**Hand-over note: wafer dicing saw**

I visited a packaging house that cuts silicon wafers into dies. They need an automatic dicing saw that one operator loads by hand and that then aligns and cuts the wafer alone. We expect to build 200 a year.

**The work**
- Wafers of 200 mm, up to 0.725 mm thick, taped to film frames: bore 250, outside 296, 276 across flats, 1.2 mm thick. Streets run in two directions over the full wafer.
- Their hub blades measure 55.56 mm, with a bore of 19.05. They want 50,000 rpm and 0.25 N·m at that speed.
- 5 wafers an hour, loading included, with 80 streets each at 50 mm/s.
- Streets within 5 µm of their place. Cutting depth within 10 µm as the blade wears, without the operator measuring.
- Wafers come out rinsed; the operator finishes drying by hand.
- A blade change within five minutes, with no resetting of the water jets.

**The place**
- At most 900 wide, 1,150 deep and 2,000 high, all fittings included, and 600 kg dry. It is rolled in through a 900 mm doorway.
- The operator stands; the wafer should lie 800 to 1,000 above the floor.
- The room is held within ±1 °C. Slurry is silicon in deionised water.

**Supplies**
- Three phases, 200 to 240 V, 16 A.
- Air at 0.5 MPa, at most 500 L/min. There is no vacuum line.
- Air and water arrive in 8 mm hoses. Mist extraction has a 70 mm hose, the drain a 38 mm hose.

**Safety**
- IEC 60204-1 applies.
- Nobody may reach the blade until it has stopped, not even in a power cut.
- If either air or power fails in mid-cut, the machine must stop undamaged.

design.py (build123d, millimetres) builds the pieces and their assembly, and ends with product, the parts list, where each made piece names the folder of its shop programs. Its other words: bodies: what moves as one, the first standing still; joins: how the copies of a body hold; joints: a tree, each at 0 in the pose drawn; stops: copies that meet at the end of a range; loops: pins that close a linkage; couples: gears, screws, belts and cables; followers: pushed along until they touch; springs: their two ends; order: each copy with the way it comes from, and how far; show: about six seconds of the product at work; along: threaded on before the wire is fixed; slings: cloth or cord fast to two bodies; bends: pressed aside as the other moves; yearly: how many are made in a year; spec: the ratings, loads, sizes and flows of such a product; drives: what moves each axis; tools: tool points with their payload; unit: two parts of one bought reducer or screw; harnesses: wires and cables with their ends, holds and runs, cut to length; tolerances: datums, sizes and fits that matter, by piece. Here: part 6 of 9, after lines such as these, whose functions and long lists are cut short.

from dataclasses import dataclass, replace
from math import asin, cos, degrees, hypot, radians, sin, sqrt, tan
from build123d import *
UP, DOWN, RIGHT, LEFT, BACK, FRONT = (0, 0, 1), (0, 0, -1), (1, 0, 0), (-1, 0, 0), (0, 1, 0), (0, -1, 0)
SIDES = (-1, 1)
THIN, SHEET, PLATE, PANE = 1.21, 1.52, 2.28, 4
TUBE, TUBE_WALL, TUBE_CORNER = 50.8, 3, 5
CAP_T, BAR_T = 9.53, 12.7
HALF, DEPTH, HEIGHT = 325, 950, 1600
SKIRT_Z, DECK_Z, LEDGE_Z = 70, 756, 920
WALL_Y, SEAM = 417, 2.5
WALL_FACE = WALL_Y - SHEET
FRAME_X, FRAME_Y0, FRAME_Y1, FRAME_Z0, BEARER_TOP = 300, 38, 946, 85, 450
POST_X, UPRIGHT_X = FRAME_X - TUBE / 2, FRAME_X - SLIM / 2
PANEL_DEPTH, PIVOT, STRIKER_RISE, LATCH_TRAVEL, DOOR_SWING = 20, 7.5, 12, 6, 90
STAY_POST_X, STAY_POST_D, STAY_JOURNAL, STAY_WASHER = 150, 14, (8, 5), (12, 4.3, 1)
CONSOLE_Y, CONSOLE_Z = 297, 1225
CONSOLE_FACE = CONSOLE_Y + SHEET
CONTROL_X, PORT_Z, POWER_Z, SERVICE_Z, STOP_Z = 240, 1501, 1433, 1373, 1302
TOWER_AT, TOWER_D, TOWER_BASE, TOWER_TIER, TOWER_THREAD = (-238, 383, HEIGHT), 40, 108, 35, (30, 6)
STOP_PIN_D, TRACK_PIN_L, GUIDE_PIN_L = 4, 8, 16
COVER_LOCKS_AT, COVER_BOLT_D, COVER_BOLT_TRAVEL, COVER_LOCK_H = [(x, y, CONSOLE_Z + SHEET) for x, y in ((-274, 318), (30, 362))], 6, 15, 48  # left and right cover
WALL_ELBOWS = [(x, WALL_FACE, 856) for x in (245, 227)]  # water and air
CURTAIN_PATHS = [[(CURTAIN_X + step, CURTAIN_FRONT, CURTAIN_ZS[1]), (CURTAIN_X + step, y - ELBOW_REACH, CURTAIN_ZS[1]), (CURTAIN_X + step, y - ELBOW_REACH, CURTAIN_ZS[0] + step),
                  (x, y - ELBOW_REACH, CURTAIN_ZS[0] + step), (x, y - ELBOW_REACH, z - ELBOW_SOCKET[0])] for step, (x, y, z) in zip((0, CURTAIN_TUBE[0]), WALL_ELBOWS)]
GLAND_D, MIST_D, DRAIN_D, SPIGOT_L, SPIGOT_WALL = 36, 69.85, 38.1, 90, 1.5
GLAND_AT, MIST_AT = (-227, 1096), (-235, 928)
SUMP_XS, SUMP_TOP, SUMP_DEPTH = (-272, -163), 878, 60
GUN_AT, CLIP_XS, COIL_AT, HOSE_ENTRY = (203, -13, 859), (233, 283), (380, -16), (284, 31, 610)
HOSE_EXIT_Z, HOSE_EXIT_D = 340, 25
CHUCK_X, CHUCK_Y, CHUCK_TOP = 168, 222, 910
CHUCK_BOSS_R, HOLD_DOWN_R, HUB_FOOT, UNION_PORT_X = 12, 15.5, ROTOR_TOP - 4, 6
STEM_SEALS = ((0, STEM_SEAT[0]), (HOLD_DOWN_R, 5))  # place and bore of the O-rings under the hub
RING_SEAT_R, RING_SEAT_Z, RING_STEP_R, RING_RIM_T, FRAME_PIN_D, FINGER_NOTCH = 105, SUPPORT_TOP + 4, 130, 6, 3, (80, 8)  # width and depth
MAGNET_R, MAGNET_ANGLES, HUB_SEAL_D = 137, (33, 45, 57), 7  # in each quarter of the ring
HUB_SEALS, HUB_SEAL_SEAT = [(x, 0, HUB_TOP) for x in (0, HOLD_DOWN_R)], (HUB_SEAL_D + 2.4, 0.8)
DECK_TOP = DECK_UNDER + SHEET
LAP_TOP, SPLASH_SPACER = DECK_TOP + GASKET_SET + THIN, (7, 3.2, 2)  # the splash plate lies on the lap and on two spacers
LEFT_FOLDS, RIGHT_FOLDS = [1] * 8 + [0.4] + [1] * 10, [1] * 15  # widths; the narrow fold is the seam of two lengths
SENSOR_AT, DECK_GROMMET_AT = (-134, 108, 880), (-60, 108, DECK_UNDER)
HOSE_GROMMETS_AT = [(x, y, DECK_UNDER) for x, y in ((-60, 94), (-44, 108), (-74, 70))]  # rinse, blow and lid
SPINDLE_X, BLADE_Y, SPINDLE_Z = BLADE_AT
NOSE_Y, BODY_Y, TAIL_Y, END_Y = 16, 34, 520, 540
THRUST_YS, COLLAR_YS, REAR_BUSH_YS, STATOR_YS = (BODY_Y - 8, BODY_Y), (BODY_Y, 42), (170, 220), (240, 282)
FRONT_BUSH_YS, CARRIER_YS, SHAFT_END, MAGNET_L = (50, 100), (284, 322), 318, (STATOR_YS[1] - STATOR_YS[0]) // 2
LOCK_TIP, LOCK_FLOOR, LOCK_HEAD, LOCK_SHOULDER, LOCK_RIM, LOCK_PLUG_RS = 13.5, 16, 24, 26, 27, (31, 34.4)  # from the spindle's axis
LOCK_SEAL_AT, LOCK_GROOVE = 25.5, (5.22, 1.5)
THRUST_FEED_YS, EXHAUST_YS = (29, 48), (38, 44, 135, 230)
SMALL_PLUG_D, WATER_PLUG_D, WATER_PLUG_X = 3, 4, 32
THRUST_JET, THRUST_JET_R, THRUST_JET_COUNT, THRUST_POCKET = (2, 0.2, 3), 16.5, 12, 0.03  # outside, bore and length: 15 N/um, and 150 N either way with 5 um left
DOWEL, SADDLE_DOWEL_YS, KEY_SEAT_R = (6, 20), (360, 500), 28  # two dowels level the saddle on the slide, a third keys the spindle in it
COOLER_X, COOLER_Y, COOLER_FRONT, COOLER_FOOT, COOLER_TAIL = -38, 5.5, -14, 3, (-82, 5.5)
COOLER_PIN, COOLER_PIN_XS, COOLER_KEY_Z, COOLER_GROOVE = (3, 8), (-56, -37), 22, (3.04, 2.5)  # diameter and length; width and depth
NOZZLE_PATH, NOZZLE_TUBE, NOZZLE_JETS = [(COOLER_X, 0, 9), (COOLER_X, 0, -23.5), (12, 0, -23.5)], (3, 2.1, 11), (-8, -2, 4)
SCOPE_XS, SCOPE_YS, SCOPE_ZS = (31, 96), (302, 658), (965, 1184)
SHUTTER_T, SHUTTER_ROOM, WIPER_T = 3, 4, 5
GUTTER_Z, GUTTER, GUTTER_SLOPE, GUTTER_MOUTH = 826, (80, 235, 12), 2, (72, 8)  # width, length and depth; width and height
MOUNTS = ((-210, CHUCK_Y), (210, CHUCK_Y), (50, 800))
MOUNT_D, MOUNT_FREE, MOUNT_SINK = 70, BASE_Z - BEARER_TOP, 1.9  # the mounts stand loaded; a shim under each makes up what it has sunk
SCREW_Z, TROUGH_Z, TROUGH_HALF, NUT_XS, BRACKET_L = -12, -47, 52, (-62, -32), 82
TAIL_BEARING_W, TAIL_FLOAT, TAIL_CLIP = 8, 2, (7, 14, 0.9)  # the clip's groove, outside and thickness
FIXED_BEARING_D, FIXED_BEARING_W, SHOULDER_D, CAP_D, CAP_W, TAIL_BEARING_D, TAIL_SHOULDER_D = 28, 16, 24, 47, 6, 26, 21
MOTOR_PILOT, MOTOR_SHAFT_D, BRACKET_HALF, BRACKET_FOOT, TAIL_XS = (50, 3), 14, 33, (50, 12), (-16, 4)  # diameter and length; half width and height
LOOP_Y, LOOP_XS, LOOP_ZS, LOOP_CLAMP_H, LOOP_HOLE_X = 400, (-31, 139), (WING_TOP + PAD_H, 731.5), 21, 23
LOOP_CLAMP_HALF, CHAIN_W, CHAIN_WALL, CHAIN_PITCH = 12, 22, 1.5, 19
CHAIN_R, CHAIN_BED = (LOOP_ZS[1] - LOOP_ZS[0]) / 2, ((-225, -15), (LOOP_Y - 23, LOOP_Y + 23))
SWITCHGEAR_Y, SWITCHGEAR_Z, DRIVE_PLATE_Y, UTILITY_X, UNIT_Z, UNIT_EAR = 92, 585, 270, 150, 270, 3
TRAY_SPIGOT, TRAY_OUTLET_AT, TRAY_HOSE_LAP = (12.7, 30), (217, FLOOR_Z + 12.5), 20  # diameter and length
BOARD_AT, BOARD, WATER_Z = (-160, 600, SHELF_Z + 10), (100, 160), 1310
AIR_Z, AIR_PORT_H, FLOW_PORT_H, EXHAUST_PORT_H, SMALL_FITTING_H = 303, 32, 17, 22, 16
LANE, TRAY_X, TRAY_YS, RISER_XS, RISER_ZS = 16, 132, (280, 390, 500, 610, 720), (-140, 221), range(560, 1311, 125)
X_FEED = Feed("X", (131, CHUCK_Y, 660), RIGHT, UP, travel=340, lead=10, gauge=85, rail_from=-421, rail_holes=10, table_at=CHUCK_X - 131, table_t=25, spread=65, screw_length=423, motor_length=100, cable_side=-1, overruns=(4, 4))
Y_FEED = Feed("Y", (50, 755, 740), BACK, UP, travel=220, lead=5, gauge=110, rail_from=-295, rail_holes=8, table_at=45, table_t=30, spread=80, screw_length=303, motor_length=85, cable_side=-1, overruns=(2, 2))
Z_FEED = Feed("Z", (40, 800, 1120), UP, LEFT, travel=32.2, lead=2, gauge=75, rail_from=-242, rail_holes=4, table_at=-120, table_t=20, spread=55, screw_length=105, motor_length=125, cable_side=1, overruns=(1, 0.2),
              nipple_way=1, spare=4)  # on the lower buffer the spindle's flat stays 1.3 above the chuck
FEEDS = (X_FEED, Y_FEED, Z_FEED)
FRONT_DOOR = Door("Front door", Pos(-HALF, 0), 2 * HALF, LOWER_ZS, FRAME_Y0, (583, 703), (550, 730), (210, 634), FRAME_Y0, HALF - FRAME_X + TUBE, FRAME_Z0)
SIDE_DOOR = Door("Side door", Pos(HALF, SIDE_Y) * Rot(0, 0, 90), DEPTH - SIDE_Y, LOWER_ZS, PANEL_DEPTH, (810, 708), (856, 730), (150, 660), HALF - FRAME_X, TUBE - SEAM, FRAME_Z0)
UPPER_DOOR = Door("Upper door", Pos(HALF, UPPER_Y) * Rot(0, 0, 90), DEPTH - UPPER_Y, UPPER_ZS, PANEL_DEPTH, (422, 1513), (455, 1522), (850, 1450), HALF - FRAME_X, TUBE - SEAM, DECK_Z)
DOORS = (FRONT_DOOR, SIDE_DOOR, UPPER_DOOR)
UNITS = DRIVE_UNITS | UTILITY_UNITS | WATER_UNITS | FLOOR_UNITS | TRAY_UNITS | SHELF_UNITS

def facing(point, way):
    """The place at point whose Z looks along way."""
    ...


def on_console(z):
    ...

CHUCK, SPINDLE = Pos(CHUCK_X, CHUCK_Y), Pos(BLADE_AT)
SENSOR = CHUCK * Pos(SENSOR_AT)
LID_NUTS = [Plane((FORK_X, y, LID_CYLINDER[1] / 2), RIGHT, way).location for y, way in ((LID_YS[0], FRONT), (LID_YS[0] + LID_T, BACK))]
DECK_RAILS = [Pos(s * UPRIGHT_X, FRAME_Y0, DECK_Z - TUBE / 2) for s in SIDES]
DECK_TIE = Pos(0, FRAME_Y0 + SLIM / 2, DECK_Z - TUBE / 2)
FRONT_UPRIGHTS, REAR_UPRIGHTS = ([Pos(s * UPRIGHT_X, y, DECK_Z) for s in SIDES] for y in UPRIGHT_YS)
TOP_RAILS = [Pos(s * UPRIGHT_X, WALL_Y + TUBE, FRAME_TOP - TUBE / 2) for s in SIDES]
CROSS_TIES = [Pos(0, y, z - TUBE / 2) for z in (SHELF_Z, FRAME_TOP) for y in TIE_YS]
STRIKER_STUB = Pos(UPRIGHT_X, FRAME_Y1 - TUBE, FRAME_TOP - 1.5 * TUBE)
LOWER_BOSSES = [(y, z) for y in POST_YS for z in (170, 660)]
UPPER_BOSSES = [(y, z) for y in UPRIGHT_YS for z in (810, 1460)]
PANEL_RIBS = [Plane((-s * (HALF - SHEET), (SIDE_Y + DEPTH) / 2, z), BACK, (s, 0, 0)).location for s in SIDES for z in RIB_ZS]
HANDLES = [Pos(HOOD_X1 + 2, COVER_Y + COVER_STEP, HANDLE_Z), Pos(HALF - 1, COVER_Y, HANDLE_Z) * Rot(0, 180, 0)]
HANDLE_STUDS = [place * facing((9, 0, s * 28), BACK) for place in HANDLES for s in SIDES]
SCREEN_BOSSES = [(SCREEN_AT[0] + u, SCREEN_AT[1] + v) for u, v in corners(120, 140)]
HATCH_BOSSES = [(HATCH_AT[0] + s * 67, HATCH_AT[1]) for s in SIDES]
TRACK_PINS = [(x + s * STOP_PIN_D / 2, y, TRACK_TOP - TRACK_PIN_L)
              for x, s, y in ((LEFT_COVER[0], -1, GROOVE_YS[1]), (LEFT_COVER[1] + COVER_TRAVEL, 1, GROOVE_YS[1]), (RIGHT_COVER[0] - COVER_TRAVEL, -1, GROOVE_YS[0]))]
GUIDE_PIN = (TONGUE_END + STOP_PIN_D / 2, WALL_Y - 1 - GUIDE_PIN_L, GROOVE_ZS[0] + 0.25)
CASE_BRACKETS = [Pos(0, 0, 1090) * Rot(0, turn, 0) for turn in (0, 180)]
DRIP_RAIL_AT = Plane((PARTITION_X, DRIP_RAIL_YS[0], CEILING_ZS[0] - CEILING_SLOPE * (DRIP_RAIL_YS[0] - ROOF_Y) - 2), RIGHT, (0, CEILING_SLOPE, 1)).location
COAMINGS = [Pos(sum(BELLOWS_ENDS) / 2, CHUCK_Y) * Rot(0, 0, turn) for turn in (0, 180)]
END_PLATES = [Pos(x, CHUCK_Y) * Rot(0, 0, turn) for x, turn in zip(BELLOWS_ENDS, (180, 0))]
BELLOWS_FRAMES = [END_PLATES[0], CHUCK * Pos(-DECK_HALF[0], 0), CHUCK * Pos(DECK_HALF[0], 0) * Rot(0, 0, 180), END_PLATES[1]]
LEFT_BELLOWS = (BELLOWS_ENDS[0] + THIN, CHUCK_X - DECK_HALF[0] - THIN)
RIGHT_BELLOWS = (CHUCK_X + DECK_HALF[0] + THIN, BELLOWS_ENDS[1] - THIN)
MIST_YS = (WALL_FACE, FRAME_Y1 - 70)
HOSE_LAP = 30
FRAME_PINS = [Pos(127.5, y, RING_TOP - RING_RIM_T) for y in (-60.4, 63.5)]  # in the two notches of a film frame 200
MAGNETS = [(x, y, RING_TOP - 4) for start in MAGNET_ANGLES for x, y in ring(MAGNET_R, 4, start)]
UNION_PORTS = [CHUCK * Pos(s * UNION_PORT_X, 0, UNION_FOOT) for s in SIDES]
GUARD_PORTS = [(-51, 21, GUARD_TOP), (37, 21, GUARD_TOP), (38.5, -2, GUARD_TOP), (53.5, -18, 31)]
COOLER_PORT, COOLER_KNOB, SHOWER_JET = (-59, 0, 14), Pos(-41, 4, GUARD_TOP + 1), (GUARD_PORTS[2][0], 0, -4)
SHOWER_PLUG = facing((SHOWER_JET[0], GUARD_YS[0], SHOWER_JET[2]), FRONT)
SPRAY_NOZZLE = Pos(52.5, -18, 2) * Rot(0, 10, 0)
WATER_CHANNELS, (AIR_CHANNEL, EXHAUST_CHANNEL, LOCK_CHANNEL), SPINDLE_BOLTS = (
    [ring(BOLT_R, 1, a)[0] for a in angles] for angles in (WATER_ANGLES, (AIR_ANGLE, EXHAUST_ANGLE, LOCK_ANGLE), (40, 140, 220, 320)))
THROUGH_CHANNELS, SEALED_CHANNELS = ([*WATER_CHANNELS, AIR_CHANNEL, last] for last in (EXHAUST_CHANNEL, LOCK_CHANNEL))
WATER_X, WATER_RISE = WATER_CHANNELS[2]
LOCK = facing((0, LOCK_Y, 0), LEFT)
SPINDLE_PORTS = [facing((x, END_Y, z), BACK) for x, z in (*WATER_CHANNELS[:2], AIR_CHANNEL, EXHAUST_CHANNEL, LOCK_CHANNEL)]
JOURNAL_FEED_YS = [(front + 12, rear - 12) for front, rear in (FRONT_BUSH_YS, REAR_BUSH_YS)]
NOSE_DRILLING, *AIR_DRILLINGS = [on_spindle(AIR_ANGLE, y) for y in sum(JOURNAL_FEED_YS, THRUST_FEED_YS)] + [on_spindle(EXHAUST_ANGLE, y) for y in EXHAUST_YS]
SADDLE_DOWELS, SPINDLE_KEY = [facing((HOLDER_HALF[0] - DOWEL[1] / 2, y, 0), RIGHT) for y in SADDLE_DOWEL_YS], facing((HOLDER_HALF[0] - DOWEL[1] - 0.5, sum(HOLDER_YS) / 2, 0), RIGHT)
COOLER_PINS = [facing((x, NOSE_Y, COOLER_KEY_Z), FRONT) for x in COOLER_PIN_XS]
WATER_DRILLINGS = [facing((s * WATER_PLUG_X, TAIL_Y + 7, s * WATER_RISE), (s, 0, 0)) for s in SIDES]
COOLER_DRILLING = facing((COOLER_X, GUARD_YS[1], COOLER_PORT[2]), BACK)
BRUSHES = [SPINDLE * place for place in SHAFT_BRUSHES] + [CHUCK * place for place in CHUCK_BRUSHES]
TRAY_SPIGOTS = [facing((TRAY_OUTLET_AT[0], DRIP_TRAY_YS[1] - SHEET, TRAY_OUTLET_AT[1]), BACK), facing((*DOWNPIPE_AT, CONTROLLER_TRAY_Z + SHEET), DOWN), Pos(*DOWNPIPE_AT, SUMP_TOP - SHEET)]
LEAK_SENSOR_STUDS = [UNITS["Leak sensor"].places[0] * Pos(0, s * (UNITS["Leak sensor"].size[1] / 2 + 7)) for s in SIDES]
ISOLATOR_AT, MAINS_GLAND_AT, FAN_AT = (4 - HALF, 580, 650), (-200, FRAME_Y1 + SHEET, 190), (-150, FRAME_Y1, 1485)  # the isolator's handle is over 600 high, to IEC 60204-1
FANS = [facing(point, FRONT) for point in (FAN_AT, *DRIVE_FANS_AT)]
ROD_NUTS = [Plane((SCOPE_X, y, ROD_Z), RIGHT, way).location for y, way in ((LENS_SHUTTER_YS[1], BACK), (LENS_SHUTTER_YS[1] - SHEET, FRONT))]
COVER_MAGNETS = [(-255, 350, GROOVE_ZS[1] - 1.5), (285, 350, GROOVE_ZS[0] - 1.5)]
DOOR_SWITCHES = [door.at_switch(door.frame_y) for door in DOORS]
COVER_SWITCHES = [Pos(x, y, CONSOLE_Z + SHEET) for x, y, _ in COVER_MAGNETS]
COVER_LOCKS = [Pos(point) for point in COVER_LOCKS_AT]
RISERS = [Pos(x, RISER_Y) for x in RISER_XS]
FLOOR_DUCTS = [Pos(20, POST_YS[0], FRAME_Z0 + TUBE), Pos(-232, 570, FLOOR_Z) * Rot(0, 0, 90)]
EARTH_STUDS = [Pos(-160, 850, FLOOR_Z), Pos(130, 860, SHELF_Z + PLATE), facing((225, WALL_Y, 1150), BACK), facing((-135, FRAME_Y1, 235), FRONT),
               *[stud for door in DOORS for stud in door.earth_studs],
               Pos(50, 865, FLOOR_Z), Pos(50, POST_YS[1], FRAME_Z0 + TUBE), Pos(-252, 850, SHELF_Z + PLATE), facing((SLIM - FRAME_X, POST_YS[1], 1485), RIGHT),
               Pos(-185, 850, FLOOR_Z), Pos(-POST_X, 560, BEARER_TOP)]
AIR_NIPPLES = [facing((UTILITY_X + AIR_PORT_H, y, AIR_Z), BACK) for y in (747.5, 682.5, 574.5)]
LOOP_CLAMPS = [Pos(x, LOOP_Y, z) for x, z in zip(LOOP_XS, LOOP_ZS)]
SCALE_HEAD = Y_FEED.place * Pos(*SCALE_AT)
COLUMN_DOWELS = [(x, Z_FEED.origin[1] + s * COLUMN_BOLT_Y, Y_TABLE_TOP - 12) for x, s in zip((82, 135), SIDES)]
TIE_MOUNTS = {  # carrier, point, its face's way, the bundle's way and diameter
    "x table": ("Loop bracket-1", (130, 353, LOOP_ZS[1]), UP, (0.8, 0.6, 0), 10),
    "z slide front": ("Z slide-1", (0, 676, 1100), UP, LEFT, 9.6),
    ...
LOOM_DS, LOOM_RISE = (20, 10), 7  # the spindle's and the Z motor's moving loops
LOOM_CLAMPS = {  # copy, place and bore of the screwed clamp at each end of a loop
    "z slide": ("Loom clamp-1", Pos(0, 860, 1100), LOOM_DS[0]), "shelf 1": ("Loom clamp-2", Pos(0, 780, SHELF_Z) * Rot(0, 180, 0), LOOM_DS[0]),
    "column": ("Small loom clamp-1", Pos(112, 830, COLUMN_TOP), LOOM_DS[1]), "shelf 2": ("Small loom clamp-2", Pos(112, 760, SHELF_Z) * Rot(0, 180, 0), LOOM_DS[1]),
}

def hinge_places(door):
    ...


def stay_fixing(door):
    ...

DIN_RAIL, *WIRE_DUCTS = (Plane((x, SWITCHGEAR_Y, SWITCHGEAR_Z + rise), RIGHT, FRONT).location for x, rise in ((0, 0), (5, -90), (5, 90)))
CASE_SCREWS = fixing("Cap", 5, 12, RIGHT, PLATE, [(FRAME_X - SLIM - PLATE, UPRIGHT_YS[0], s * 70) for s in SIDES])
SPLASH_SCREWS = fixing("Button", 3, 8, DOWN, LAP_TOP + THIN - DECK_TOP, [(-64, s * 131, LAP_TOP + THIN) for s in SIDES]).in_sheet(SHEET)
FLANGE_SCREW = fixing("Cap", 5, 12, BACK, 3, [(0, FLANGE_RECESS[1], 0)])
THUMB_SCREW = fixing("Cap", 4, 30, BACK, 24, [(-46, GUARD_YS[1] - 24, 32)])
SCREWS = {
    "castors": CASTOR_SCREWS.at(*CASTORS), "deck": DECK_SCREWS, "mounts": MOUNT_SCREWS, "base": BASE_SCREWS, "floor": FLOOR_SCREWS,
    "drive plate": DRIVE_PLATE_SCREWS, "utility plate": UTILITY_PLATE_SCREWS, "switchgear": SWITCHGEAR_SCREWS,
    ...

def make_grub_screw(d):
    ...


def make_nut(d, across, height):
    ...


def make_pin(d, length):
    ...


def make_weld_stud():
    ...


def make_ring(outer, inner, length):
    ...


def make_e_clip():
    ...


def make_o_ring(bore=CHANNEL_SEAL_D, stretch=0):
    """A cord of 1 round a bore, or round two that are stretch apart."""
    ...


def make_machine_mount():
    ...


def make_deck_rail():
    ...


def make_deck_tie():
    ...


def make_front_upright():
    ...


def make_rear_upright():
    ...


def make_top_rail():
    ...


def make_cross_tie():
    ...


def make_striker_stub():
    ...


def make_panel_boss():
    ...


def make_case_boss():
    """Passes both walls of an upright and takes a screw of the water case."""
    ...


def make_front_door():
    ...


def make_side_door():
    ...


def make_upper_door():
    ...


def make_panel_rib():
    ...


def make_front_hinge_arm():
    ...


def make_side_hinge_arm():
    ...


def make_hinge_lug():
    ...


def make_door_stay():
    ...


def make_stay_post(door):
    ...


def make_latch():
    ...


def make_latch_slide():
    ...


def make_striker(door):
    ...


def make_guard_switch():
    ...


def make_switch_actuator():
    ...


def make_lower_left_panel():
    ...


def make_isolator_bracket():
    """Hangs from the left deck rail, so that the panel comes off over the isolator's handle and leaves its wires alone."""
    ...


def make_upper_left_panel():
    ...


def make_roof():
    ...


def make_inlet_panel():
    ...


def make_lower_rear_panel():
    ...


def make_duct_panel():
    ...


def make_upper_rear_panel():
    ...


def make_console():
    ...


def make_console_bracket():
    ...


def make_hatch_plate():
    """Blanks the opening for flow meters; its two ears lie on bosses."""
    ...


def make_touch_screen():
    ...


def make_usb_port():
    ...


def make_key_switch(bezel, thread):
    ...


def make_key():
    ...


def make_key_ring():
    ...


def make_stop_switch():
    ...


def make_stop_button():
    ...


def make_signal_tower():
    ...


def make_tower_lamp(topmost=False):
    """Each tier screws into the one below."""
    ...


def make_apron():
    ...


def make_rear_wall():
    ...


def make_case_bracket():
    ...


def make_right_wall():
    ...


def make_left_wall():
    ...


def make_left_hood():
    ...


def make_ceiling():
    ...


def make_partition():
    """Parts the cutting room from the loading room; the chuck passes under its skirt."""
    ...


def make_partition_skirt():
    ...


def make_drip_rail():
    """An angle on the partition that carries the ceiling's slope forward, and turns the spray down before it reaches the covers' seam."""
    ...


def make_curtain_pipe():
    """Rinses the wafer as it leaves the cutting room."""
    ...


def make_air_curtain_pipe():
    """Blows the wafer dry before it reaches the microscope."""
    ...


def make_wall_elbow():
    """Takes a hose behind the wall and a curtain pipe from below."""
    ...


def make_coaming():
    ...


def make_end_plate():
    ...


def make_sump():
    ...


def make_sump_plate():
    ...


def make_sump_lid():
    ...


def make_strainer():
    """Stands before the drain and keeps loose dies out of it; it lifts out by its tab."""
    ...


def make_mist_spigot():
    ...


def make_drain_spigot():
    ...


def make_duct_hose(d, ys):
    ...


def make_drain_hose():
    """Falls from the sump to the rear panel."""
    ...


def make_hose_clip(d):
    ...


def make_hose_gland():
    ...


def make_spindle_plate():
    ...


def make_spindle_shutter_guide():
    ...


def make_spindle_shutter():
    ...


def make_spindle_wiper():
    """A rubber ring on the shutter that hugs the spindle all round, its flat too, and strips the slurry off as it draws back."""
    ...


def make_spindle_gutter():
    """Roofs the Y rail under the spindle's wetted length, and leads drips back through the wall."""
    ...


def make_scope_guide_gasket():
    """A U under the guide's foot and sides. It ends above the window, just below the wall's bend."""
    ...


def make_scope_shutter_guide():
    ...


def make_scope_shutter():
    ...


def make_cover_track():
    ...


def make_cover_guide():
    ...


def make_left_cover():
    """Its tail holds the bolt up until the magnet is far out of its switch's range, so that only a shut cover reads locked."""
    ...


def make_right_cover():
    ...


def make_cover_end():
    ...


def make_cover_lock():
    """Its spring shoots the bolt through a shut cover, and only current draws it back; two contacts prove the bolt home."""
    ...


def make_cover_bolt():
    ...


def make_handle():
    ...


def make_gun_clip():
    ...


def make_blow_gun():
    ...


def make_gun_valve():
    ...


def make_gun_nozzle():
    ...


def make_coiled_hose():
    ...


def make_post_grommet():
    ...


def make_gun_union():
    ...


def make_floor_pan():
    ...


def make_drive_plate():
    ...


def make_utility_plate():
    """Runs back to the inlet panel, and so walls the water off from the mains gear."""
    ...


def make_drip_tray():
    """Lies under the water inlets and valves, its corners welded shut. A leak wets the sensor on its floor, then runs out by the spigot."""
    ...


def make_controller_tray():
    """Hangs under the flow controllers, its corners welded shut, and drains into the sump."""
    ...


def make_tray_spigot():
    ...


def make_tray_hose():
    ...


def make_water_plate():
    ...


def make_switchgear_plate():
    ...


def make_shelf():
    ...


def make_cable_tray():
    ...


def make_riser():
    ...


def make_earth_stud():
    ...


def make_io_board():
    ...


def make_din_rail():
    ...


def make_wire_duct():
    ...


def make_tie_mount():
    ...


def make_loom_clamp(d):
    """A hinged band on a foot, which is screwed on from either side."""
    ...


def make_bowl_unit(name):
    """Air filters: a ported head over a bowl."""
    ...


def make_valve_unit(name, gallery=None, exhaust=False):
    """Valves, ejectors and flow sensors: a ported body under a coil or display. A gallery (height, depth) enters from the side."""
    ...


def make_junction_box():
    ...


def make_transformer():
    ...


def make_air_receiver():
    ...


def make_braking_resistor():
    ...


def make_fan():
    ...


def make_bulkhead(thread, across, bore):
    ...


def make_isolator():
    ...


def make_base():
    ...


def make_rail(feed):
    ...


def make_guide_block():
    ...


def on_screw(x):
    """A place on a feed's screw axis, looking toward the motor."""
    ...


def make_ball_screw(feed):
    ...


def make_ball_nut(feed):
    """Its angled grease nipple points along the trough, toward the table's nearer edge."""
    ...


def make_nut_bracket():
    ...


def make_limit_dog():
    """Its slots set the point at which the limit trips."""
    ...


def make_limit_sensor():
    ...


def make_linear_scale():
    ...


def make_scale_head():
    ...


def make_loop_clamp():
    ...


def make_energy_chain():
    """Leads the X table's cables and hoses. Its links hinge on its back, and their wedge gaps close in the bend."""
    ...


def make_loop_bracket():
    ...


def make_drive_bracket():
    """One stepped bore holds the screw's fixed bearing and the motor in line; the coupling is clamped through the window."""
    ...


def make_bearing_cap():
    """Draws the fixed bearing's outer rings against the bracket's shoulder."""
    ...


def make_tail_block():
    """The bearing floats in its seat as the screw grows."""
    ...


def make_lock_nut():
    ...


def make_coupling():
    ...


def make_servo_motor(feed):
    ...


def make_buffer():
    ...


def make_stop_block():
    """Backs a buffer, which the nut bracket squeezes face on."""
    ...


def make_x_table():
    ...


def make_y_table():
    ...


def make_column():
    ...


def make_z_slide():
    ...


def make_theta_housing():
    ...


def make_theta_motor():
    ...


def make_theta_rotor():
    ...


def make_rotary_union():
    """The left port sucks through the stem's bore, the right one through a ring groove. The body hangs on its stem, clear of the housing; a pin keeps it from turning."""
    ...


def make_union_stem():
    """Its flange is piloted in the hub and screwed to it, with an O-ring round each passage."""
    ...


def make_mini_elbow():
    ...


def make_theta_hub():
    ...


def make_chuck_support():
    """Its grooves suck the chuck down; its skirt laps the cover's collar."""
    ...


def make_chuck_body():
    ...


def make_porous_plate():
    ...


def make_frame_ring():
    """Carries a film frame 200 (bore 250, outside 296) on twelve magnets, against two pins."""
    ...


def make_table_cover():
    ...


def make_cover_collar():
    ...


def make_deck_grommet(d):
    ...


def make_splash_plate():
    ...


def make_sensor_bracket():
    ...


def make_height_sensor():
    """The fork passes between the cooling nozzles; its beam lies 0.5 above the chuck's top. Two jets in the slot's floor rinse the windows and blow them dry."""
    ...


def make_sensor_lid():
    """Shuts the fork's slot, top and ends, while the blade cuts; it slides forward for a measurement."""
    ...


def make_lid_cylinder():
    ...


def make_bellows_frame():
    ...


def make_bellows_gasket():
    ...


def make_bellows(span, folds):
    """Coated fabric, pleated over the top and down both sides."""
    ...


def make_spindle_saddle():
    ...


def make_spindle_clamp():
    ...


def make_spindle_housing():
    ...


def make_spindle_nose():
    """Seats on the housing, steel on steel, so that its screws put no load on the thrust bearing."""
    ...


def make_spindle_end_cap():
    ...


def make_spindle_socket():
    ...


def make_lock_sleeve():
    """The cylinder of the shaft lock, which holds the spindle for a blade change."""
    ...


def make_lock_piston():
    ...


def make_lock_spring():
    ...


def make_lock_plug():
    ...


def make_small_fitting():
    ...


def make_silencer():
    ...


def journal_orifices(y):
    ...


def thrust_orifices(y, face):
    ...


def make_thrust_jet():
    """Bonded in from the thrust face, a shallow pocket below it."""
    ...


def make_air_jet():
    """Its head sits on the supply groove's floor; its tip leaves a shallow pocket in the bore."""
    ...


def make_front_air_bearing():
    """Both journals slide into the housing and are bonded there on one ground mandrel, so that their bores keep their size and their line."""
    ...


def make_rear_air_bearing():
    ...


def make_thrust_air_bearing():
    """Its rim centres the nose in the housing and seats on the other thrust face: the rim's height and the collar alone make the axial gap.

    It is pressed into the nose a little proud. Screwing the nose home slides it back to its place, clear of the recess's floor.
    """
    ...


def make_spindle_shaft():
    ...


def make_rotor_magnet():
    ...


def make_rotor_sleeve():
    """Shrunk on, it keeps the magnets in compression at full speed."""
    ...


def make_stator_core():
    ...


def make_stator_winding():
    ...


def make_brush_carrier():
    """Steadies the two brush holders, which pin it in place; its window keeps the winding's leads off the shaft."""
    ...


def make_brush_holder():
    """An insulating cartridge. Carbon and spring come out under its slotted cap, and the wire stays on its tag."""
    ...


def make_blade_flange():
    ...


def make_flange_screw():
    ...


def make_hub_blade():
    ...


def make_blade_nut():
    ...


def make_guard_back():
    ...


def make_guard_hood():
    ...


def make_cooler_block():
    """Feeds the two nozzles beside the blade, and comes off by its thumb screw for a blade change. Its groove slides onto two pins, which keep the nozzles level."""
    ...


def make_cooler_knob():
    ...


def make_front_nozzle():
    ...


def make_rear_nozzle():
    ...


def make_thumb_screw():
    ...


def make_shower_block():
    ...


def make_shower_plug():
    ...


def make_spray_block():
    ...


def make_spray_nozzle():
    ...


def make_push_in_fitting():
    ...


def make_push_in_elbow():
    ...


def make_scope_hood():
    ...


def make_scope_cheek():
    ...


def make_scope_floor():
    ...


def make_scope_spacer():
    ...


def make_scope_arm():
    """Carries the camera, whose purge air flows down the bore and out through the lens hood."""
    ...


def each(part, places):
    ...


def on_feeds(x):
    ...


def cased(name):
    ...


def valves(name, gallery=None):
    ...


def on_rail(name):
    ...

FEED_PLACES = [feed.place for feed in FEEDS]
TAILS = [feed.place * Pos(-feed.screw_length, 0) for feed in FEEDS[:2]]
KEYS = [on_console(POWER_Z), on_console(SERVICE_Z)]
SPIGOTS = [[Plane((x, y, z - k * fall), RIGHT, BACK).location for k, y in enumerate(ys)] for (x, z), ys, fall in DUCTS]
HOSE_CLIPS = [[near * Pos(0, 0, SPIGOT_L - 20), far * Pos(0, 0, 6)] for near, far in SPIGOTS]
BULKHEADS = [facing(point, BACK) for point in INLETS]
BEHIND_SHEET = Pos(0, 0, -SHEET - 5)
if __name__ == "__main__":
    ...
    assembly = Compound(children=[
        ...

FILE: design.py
        *each(make_machine_mount(), [Pos(x, y, BEARER_TOP + MOUNT_SINK) for x, y in MOUNTS[:2]]),  # Machine mount
        Pos(*MOUNTS[2], BEARER_TOP + MOUNT_SINK) * make_machine_mount(),  # Rear machine mount
        *each(make_deck_rail(), DECK_RAILS),  # Deck rail
        DECK_TIE * make_deck_tie(),  # Deck tie
        *each(make_front_upright(), FRONT_UPRIGHTS),  # Front upright
        *each(make_rear_upright(), REAR_UPRIGHTS),  # Rear upright
        *each(make_top_rail(), TOP_RAILS),  # Top rail
        *each(make_cross_tie(), CROSS_TIES),  # Cross tie
        STRIKER_STUB * make_striker_stub(),  # Striker stub
        *each(make_panel_boss(), [facing((-FRAME_X, y, z), LEFT) for y, z in LOWER_BOSSES + UPPER_BOSSES]),  # Panel boss

        FRONT_DOOR.place * make_front_door(),  # Front door
        SIDE_DOOR.place * make_side_door(),  # Side door
        UPPER_DOOR.place * make_upper_door(),  # Upper door
        *each(make_front_hinge_arm(), hinge_places(FRONT_DOOR)),  # Front hinge arm
        *each(make_side_hinge_arm(), hinge_places(SIDE_DOOR) + hinge_places(UPPER_DOOR)),  # Side hinge arm
        *each(make_hinge_lug(), [arm * Pos(0, 0, z) for door in DOORS for arm, z in zip(hinge_places(door), (BAR_T, -CAP_T - 0.3))]),  # Hinge lug
        *each(make_pin(5, 20), [arm * Pos(PIVOT, PIVOT, z) for door in DOORS for arm, z in zip(hinge_places(door), (0, BAR_T - 20))]),  # Hinge pin
        *each(make_door_stay(), [door.place * door.stay for door in DOORS]),  # Door stay
        *each(make_stay_post(SIDE_DOOR), [door.stay_post[0] for door in DOORS[:2]]),  # Stay post
        UPPER_DOOR.stay_post[0] * make_stay_post(UPPER_DOOR),  # Upper stay post
        *each(make_ring(*STAY_WASHER), [stay_fixing(door).places[0] * Pos(0, 0, -STAY_WASHER[2]) for door in DOORS]),  # Washer M4
        *each(make_latch(), [door.latch_place for door in DOORS]),  # Latch
        *each(make_latch_slide(), [door.latch_place for door in DOORS]),  # Latch slide
        FRONT_DOOR.latch_place * Pos(0, 0, STRIKER_RISE) * make_striker(FRONT_DOOR),  # Front striker
        *each(make_striker(SIDE_DOOR), [door.latch_place * Pos(0, 0, STRIKER_RISE) for door in DOORS[1:]]),  # Side striker
        *each(make_guard_switch(), DOOR_SWITCHES + COVER_SWITCHES),  # Guard switch
        *each(make_switch_actuator(), [door.at_switch(SHEET) for door in DOORS]),  # Switch actuator
        make_lower_left_panel(),  # Lower left panel
        make_upper_left_panel(),  # Upper left panel
        *each(make_panel_rib(), PANEL_RIBS),  # Panel rib
        make_roof(),  # Roof
        make_inlet_panel(),  # Inlet panel
        make_lower_rear_panel(),  # Lower rear panel
        make_duct_panel(),  # Duct panel
        make_upper_rear_panel(),  # Upper rear panel

        make_console(),  # Console
        *each(make_console_bracket(), [Pos(0, 0, (CONSOLE_Z + HEIGHT) / 2) * Rot(0, turn, 0) for turn in (0, 180)]),  # Console bracket
        make_hatch_plate(),  # Hatch plate
        make_touch_screen(),  # Touch screen
        *each(make_panel_boss(), [facing((x, CONSOLE_FACE, z), BACK) for x, z in SCREEN_BOSSES + HATCH_BOSSES]),  # Console boss
        *each(make_weld_stud(), HANDLE_STUDS + LEAK_SENSOR_STUDS),  # Weld stud
        *each(make_nut(3, 5.5, 2.4), [stud * Pos(0, 0, PANE) for stud in HANDLE_STUDS] + ROD_NUTS + [stud * Pos(0, 0, UNIT_EAR) for stud in LEAK_SENSOR_STUDS] + [SENSOR * nut for nut in LID_NUTS]),  # Nut M3
        on_console(PORT_Z) * make_usb_port(),  # USB port
        KEYS[0] * make_key_switch(22, 16),  # Power switch
        KEYS[0] * make_key(),  # Power key
        KEYS[1] * make_key_switch(30, 22),  # Service switch
        KEYS[1] * make_key(),  # Service key
        *each(make_key_ring(), [key * Pos(0, -8.3, 24) for key in KEYS]),  # Key ring
        *each(make_key(), [key * Pos(0, -40.6, 24) * Rot(-90, 0, 0) for key in KEYS]),  # Spare key
        on_console(STOP_Z) * make_ring(70, 22.4, 1),  # Stop plate
        on_console(STOP_Z) * make_stop_switch(),  # Stop switch
        on_console(STOP_Z) * make_stop_button(),  # Stop button
        Pos(TOWER_AT) * make_signal_tower(),  # Signal tower
        Pos(TOWER_AT) * Pos(0, 0, TOWER_BASE) * make_tower_lamp(),  # Green lamp
        Pos(TOWER_AT) * Pos(0, 0, TOWER_BASE + TOWER_TIER) * make_tower_lamp(),  # Amber lamp
        Pos(TOWER_AT) * Pos(0, 0, TOWER_BASE + 2 * TOWER_TIER) * make_tower_lamp(topmost=True),  # Red lamp
        *each(make_nut(22, 27, 5), [place * BEHIND_SHEET for place in (KEYS[1], on_console(STOP_Z), Pos(TOWER_AT), facing(ISOLATOR_AT, LEFT) * Pos(0, 0, SHEET - PLATE), facing(MAINS_GLAND_AT, BACK))]),  # Panel nut M22
        *each(make_nut(16, 20, 5), [place * BEHIND_SHEET for place in (KEYS[0], *BULKHEADS)]),  # Panel nut M16

        make_apron(),  # Apron
        make_rear_wall(),  # Rear wall
        *each(make_case_bracket(), CASE_BRACKETS),  # Case bracket
        make_right_wall(),  # Right wall
        make_left_wall(),  # Left wall
        make_left_hood(),  # Left hood
        make_ceiling(),  # Ceiling
        make_partition(),  # Partition
        make_partition_skirt(),  # Partition skirt
        DRIP_RAIL_AT * make_drip_rail(),  # Drip rail
        make_curtain_pipe(),  # Curtain pipe
        make_air_curtain_pipe(),  # Air curtain pipe
        *each(make_pin(4, 8), [facing(path[0], BACK) for path in CURTAIN_PATHS]),  # Pipe plug
        *each(make_case_boss(), [place * Pos(0, 0, -PLATE) for place in CASE_SCREWS.at(*CASE_BRACKETS).places]),  # Case boss
        *each(make_wall_elbow(), [Pos(point) for point in WALL_ELBOWS]),  # Wall elbow
        *each(make_nut(12, 14, 5), [Plane(point, UP, FRONT).location * BEHIND_SHEET for point in WALL_ELBOWS]),  # Panel nut M12
        make_strainer(),  # Strainer
        *each(make_coaming(), COAMINGS),  # Coaming
        *each(make_end_plate(), END_PLATES),  # End plate
        make_sump(),  # Sump
        Pos(0, 0, DECK_Z) * make_sump_plate(),  # Sump plate
        Pos(0, 0, SUMP_TOP - SHEET) * make_sump_lid(),  # Sump lid
        *each(make_mist_spigot(), SPIGOTS[0]),  # Mist spigot
        *each(make_drain_spigot(), SPIGOTS[1]),  # Drain spigot
        SPIGOTS[0][0] * Pos(0, 0, SPIGOT_L - HOSE_LAP) * make_duct_hose(MIST_D, MIST_YS),  # Mist hose
        SPIGOTS[1][0] * Pos(0, 0, SPIGOT_L - HOSE_LAP) * make_drain_hose(),  # Drain hose
        *each(make_hose_clip(MIST_D), HOSE_CLIPS[0]),  # Mist hose clip
        *each(make_hose_clip(DRAIN_D), HOSE_CLIPS[1]),  # Drain hose clip
        Pos(GLAND_AT[0], WALL_FACE, GLAND_AT[1]) * make_hose_gland(),  # Hose grommet
        make_spindle_plate(),  # Spindle plate
        make_spindle_shutter_guide(),  # Spindle shutter guide
        make_spindle_shutter(),  # Spindle shutter
        Pos(SPINDLE_X, WALL_FACE - (SHUTTER_ROOM + SHUTTER_T) / 2, SPINDLE_Z) * make_spindle_wiper(),  # Spindle wiper
        Pos(SPINDLE_X, WALL_Y + 0.03, GUTTER_Z) * Rot(GUTTER_SLOPE, 0, 0) * make_spindle_gutter(),  # Spindle gutter
        make_scope_guide_gasket(),  # Scope guide gasket
        make_scope_shutter_guide(),  # Scope shutter guide
        make_scope_shutter(),  # Scope shutter

        make_cover_track(),  # Cover track
        make_cover_guide(),  # Cover guide
        *each(make_pin(STOP_PIN_D, TRACK_PIN_L), [Pos(point) for point in TRACK_PINS]),  # Track pin
        facing(GUIDE_PIN, BACK) * make_pin(STOP_PIN_D, GUIDE_PIN_L),  # Guide pin
        make_left_cover(),  # Left cover
        make_right_cover(),  # Right cover
        make_cover_end(),  # Cover end
        *each(make_pin(10, 3), [Pos(point) for point in COVER_MAGNETS]),  # Cover magnet
        *each(make_cover_lock(), COVER_LOCKS),  # Cover lock
        *each(make_cover_bolt(), [lock * Pos(0, 0, -COVER_BOLT_TRAVEL) for lock in COVER_LOCKS]),  # Cover bolt
        *each(make_handle(), HANDLES),  # Handle
        *each(make_gun_clip(), [Pos(x, 0, GUN_AT[2]) for x in CLIP_XS]),  # Gun clip
        Pos(GUN_AT) * make_blow_gun(),  # Blow gun
        Pos(GUN_AT) * Pos(7, 0, 11) * make_gun_valve(),  # Gun valve
        Pos(GUN_AT) * Pos(-7, 0, 17) * make_gun_nozzle(),  # Gun nozzle
        Pos(GUN_AT) * facing((108, 0, 0), RIGHT) * make_ring(12, 6, 10),  # Gun fitting
        make_coiled_hose(),  # Coiled hose
        Pos(HOSE_ENTRY) * make_gun_union(),  # Gun union
        facing((POST_X, FRAME_Y0 + TUBE, HOSE_EXIT_Z), BACK) * make_post_grommet(),  # Post grommet

        make_floor_pan(),  # Floor pan
        make_drive_plate(),  # Drive plate
        make_utility_plate(),  # Utility plate
        make_water_plate(),  # Water plate
        make_drip_tray(),  # Drip tray
        make_controller_tray(),  # Controller tray
        *each(make_tray_spigot(), TRAY_SPIGOTS),  # Tray spigot
        TRAY_SPIGOTS[2] * Pos(0, 0, TRAY_SPIGOT[1] - TRAY_HOSE_LAP) * make_tray_hose(),  # Tray hose
        make_switchgear_plate(),  # Switchgear plate
        make_shelf(),  # Shelf
        Pos(BOARD_AT) * make_io_board(),  # IO board
        *each(make_ring(4.2, 3, 10), [place * Pos(0, 0, -11.6) for place in SCREWS["board"].places]),  # Standoff
        DIN_RAIL * make_din_rail(),  # DIN rail
        *each(make_wire_duct(), WIRE_DUCTS + FLOOR_DUCTS),  # Wire duct
        Pos(TRAY_X, 0) * make_cable_tray(),  # Cable tray
        *each(make_riser(), RISERS),  # Riser
        *each(make_earth_stud(), EARTH_STUDS),  # Earth stud
        *each(make_tie_mount(), [Plane(point, along, way).location for _, point, way, along, _ in TIE_MOUNTS.values()]),  # Tie mount
        *each(make_loom_clamp(LOOM_DS[0]), [place for _, place, d in LOOM_CLAMPS.values() if d == LOOM_DS[0]]),  # Loom clamp
        *each(make_loom_clamp(LOOM_DS[1]), [place for _, place, d in LOOM_CLAMPS.values() if d == LOOM_DS[1]]),  # Small loom clamp
        on_rail("Circuit breaker"),  # Circuit breaker
        on_rail("Contactor"),  # Contactor
        on_rail("Safety relay"),  # Safety relay
        on_rail("Circuit protector"),  # Circuit protector
        on_rail("Terminal strip"),  # Terminal strip
        on_rail("DC protector"),  # DC protector
        on_rail("Axis relay"),  # Axis relay
        *cased("Servo drive"),  # Servo drive
        *cased("Spindle inverter"),  # Spindle inverter
        *cased("Power supply"),  # Power supply
        *cased("Mains filter"),  # Mains filter
        *cased("Computer"),  # Computer
        *each(make_transformer(), UNITS["Transformer"].places),  # Transformer
        *each(make_bowl_unit("Air regulator"), UNITS["Air regulator"].places),  # Air regulator
        *each(make_bowl_unit("Mist separator"), UNITS["Mist separator"].places),  # Mist separator
        *valves("Valve manifold", (AIR_PORT_H, 96)),  # Valve manifold
        *each(make_air_receiver(), UNITS["Air receiver"].places),  # Air receiver
        *each(make_braking_resistor(), UNITS["Braking resistor"].places),  # Braking resistor
        *valves("Pressure switch", (AIR_PORT_H, 15)),  # Pressure switch
        *each(make_ring(8, 6, 30), [place * Pos(0, 0, -15) for place in AIR_NIPPLES]),  # Air nipple
        *each(make_valve_unit("Vacuum ejector", exhaust=True), UNITS["Vacuum ejector"].places),  # Vacuum ejector
        *valves("Coolant valve"),  # Coolant valve
        *valves("Cutting water valve"),  # Cutting water valve
        *valves("Flow switch"),  # Flow switch
        *valves("Leak sensor"),  # Leak sensor
        *valves("Flow controller", (FLOW_PORT_H, 30)),  # Flow controller
        UNITS["Flow controller"].places[0] * facing((5, 0, FLOW_PORT_H), RIGHT) * make_pin(8, 18),  # Port plug
        *each(make_junction_box(), UNITS["Junction box"].places),  # Junction box
        *each(make_fan(), FANS),  # Fan
        *each(make_bulkhead(16, 20, 8), BULKHEADS),  # Bulkhead union
        facing(MAINS_GLAND_AT, BACK) * make_bulkhead(22, 27, 12),  # Mains gland
        Location() * make_isolator_bracket(),  # Isolator bracket
        facing(ISOLATOR_AT, LEFT) * make_isolator(),  # Isolator

        make_base(),  # Base
        *each(make_rail(X_FEED), [X_FEED.place * rail for rail in X_FEED.rails]),  # X rail
        *each(make_rail(Y_FEED), [Y_FEED.place * rail for rail in Y_FEED.rails]),  # Y rail
        *each(make_rail(Z_FEED), [Z_FEED.place * rail for rail in Z_FEED.rails]),  # Z rail
        *each(make_guide_block(), [X_FEED.place * place for place in X_FEED.blocks]),  # X block
        *each(make_guide_block(), [Y_FEED.place * place for place in Y_FEED.blocks]),  # Y block
        *each(make_guide_block(), [Z_FEED.place * place for place in Z_FEED.blocks]),  # Z block
        X_FEED.place * make_ball_screw(X_FEED),  # X ball screw
        Y_FEED.place * make_ball_screw(Y_FEED),  # Y ball screw
        Z_FEED.place * make_ball_screw(Z_FEED),  # Z ball screw
        X_FEED.place * make_ball_nut(X_FEED),  # X ball nut
        Y_FEED.place * make_ball_nut(Y_FEED),  # Y ball nut
        Z_FEED.place * make_ball_nut(Z_FEED),  # Z ball nut
        X_FEED.place * make_servo_motor(X_FEED),  # X motor
        Y_FEED.place * make_servo_motor(Y_FEED),  # Y motor
        Z_FEED.place * make_servo_motor(Z_FEED),  # Z motor
        X_FEED.place * on_screw(BRACKET_L - 30) * make_pin(MOTOR_SHAFT_D, 70),  # X motor shaft
        Y_FEED.place * on_screw(BRACKET_L - 30) * make_pin(MOTOR_SHAFT_D, 70),  # Y motor shaft
        Z_FEED.place * on_screw(BRACKET_L - 30) * make_pin(MOTOR_SHAFT_D, 70),  # Z motor shaft
        *each(make_nut_bracket(), FEED_PLACES),  # Nut bracket
        *each(make_drive_bracket(), FEED_PLACES),  # Drive bracket
        *each(make_bearing_cap(), on_feeds(FIXED_BEARING_W)),  # Bearing cap
        *each(make_ring(FIXED_BEARING_D, 17.2, FIXED_BEARING_W), on_feeds(0)),  # Fixed bearing outer
        *each(make_ring(17.1, 12, FIXED_BEARING_W), on_feeds(0)),  # Fixed bearing inner
        *each(make_lock_nut(), on_feeds(FIXED_BEARING_W)),  # Lock nut
        *each(make_coupling(), on_feeds(33)),  # Coupling
        *each(make_tail_block(), TAILS),  # Tail block
        *each(make_ring(TAIL_BEARING_D, 15.2, TAIL_BEARING_W), [tail * on_screw(-TAIL_BEARING_W) for tail in TAILS]),  # Tail bearing outer
        *each(make_ring(15.1, 10, TAIL_BEARING_W), [tail * on_screw(-TAIL_BEARING_W) for tail in TAILS]),  # Tail bearing inner
        *each(make_e_clip(), [tail * on_screw(-TAIL_BEARING_W - TAIL_CLIP[2]) for tail in TAILS]),  # Tail clip
        *each(make_buffer(), [feed.place * place for feed in FEEDS for place in feed.buffers]),  # Buffer
        *each(make_stop_block(), [feed.place * place for feed in FEEDS for place in feed.buffers]),  # Stop block
        *each(make_limit_sensor(), [feed.place * place for feed in FEEDS for place in feed.limits]),  # Limit sensor
        *each(make_limit_dog(), FEED_PLACES),  # Limit dog
        Y_FEED.place * make_linear_scale(),  # Linear scale
        SCALE_HEAD * make_scale_head(),  # Scale head
        *each(make_pin(6, 30), [Pos(point) for point in COLUMN_DOWELS]),  # Column dowel
        *each(make_loop_clamp(), LOOP_CLAMPS),  # Loop clamp

        LOOP_CLAMPS[0] * Pos(-LOOP_CLAMP_HALF, 0, LOOP_CLAMP_H / 2 + CHAIN_R) * make_energy_chain(),  # Energy chain
        make_loop_bracket(),  # Loop bracket
        X_FEED.place * make_x_table(),  # X table
        Y_FEED.place * make_y_table(),  # Y table
        make_column(),  # Column
        Z_FEED.place * make_z_slide(),  # Z slide

        CHUCK * make_theta_housing(),  # Theta housing
        CHUCK * make_theta_motor(),  # Theta motor
        CHUCK * make_theta_rotor(),  # Theta rotor
        CHUCK * make_rotary_union(),  # Rotary union
        CHUCK * make_union_stem(),  # Union stem
        *each(make_mini_elbow(), UNION_PORTS),  # Mini elbow
        CHUCK * make_theta_hub(),  # Theta hub
        CHUCK * make_chuck_support(),  # Chuck support
        CHUCK * make_chuck_body(),  # Chuck body
        CHUCK * Pos(0, 0, CHUCK_TOP - 5) * make_porous_plate(),  # Porous plate
        CHUCK * make_frame_ring(),  # Frame ring
        *each(make_pin(FRAME_PIN_D, 8), [CHUCK * place for place in FRAME_PINS]),  # Frame pin
        *each(make_pin(10, 3), [CHUCK * Pos(point) for point in MAGNETS]),  # Frame magnet
        CHUCK * make_table_cover(),  # Table cover
        CHUCK * Pos(0, 0, DECK_TOP) * make_cover_collar(),  # Cover collar
        CHUCK * Pos(DECK_GROMMET_AT) * make_deck_grommet(3),  # Deck grommet
        *each(make_deck_grommet(4), [CHUCK * Pos(point) for point in HOSE_GROMMETS_AT]),  # Deck hose grommet
        CHUCK * make_splash_plate(),  # Splash plate
        *each(make_ring(*SPLASH_SPACER), [CHUCK * place * Pos(0, 0, -SPLASH_SCREWS.grip) for place in SPLASH_SCREWS.places]),  # Splash spacer
        CHUCK * make_sensor_bracket(),  # Sensor bracket
        SENSOR * make_height_sensor(),  # Height sensor
        SENSOR * make_sensor_lid(),  # Sensor lid
        SENSOR * make_lid_cylinder(),  # Lid cylinder
        SENSOR * LID_NUTS[0] * Pos(0, 0, -4.5) * make_pin(3, 42),  # Lid rod
        *each(make_bellows_frame(), BELLOWS_FRAMES),  # Bellows frame
        *each(make_bellows_gasket(), BELLOWS_FRAMES),  # Bellows gasket
        Pos(LEFT_BELLOWS[0], CHUCK_Y) * make_bellows(LEFT_BELLOWS, LEFT_FOLDS),  # Left bellows
        Pos(RIGHT_BELLOWS[0], CHUCK_Y) * make_bellows(RIGHT_BELLOWS, RIGHT_FOLDS),  # Right bellows

        SPINDLE * make_spindle_saddle(),  # Spindle saddle
        SPINDLE * make_spindle_clamp(),  # Spindle clamp
        SPINDLE * make_spindle_housing(),  # Spindle housing
        SPINDLE * make_spindle_nose(),  # Spindle nose
        SPINDLE * make_spindle_end_cap(),  # Spindle end cap
        SPINDLE * make_spindle_socket(),  # Spindle socket
        SPINDLE * make_front_air_bearing(),  # Front air bearing
        SPINDLE * make_rear_air_bearing(),  # Rear air bearing
        SPINDLE * make_thrust_air_bearing(),  # Thrust air bearing
        *each(make_air_jet(), [SPINDLE * place for ys in JOURNAL_FEED_YS for y in ys for place in journal_orifices(y)]),  # Air jet
        *each(make_thrust_jet(), [SPINDLE * place * Pos(0, 0, -THRUST_POCKET) for feed in zip(THRUST_FEED_YS, COLLAR_YS) for place in thrust_orifices(*feed)]),  # Thrust jet
        *each(make_pin(*DOWEL), [SPINDLE * place for place in (*SADDLE_DOWELS, SPINDLE_KEY)]),  # Saddle dowel
        *each(make_pin(*COOLER_PIN), [SPINDLE * place for place in COOLER_PINS]),  # Cooler pin
        SPINDLE * make_spindle_shaft(),  # Spindle shaft
        *each(make_rotor_magnet(), [SPINDLE * Pos(0, y) for y in range(*STATOR_YS, MAGNET_L)]),  # Rotor magnet
        SPINDLE * make_rotor_sleeve(),  # Rotor sleeve
        SPINDLE * make_stator_core(),  # Stator core
        SPINDLE * make_stator_winding(),  # Stator winding
        SPINDLE * make_brush_carrier(),  # Brush carrier
        *each(make_brush_holder(), BRUSHES),  # Carbon brush
        *each(make_grub_screw(SMALL_PLUG_D), [SPINDLE * place for place in (*AIR_DRILLINGS, NOSE_DRILLING, COOLER_DRILLING)]),  # Grub screw M3
        *each(make_grub_screw(WATER_PLUG_D), [SPINDLE * place for place in WATER_DRILLINGS]),  # Grub screw M4
        *each(make_o_ring(), [SPINDLE * facing((x, y, z), BACK) for y, channels in ((TAIL_Y + 0.4, SEALED_CHANNELS), (BODY_Y - 0.4, [AIR_CHANNEL])) for x, z in channels]),  # Channel O-ring
        *each(make_o_ring(HUB_SEAL_D), [CHUCK * Pos(point) * Pos(0, 0, -0.4) for point in HUB_SEALS]),  # Hub O-ring
        CHUCK * Pos(STEM_SEALS[0][0], 0, HUB_FOOT - 0.4) * make_o_ring(STEM_SEALS[0][1]),  # Stem O-ring
        CHUCK * Pos(STEM_SEALS[1][0], 0, HUB_FOOT - 0.4) * make_o_ring(STEM_SEALS[1][1]),  # Port O-ring
        *each(make_o_ring(stretch=2 * WATER_RISE), [SPINDLE * Plane((s * WATER_X, BODY_Y - 0.4, 0), RIGHT, FRONT).location for s in SIDES]),  # Nose O-ring
        SPINDLE * SPINDLE_PORTS[3] * make_silencer(),  # Silencer
        SPINDLE * SPINDLE_PORTS[4] * make_small_fitting(),  # Small fitting
        SPINDLE * LOCK * make_lock_sleeve(),  # Lock sleeve
        SPINDLE * LOCK * make_lock_piston(),  # Lock piston
        SPINDLE * LOCK * Pos(0, 0, LOCK_SEAL_AT) * make_o_ring(5),  # Lock seal
        SPINDLE * LOCK * Pos(0, 0, LOCK_FLOOR) * make_lock_spring(),  # Lock spring
        SPINDLE * LOCK * make_lock_plug(),  # Lock plug
        SPINDLE * FLANGE_SCREW.places[0] * make_flange_screw(),  # Flange screw
        SPINDLE * make_blade_flange(),  # Blade flange
        SPINDLE * make_hub_blade(),  # Hub blade
        SPINDLE * make_blade_nut(),  # Blade nut
        SPINDLE * make_guard_back(),  # Guard back
        SPINDLE * make_guard_hood(),  # Guard hood
        SPINDLE * make_cooler_block(),  # Cooler block
        SPINDLE * Pos(0, -COOLER_Y) * make_front_nozzle(),  # Front nozzle
        SPINDLE * Pos(0, COOLER_Y) * make_rear_nozzle(),  # Rear nozzle
        *each(make_pin(2, 4), [SPINDLE * Pos(0, s * COOLER_Y) * facing(NOZZLE_PATH[-1], LEFT) for s in SIDES]),  # Nozzle plug
        SPINDLE * THUMB_SCREW.places[0] * make_thumb_screw(),  # Thumb screw
        SPINDLE * make_shower_block(),  # Shower block
        SPINDLE * SHOWER_PLUG * make_shower_plug(),  # Shower plug
        SPINDLE * COOLER_KNOB * make_cooler_knob(),  # Cooler knob
        SPINDLE * make_spray_block(),  # Spray block
        SPINDLE * SPRAY_NOZZLE * make_spray_nozzle(),  # Spray nozzle
        *each(make_push_in_fitting(), [SPINDLE * Pos(port) for port in GUARD_PORTS] + [SPINDLE * port for port in SPINDLE_PORTS[:3]]),  # Tube fitting
        SPINDLE * Pos(COOLER_PORT) * make_push_in_elbow(),  # Tube elbow

        make_scope_hood(),  # Scope hood
        *each(make_scope_cheek(), [Pos(x, 0) for x in (SCOPE_XS[0], SCOPE_XS[1] - THIN)]),  # Scope cheek
        make_scope_floor(),  # Scope floor
        make_scope_spacer(),  # Scope spacer
        make_scope_arm(),  # Scope arm
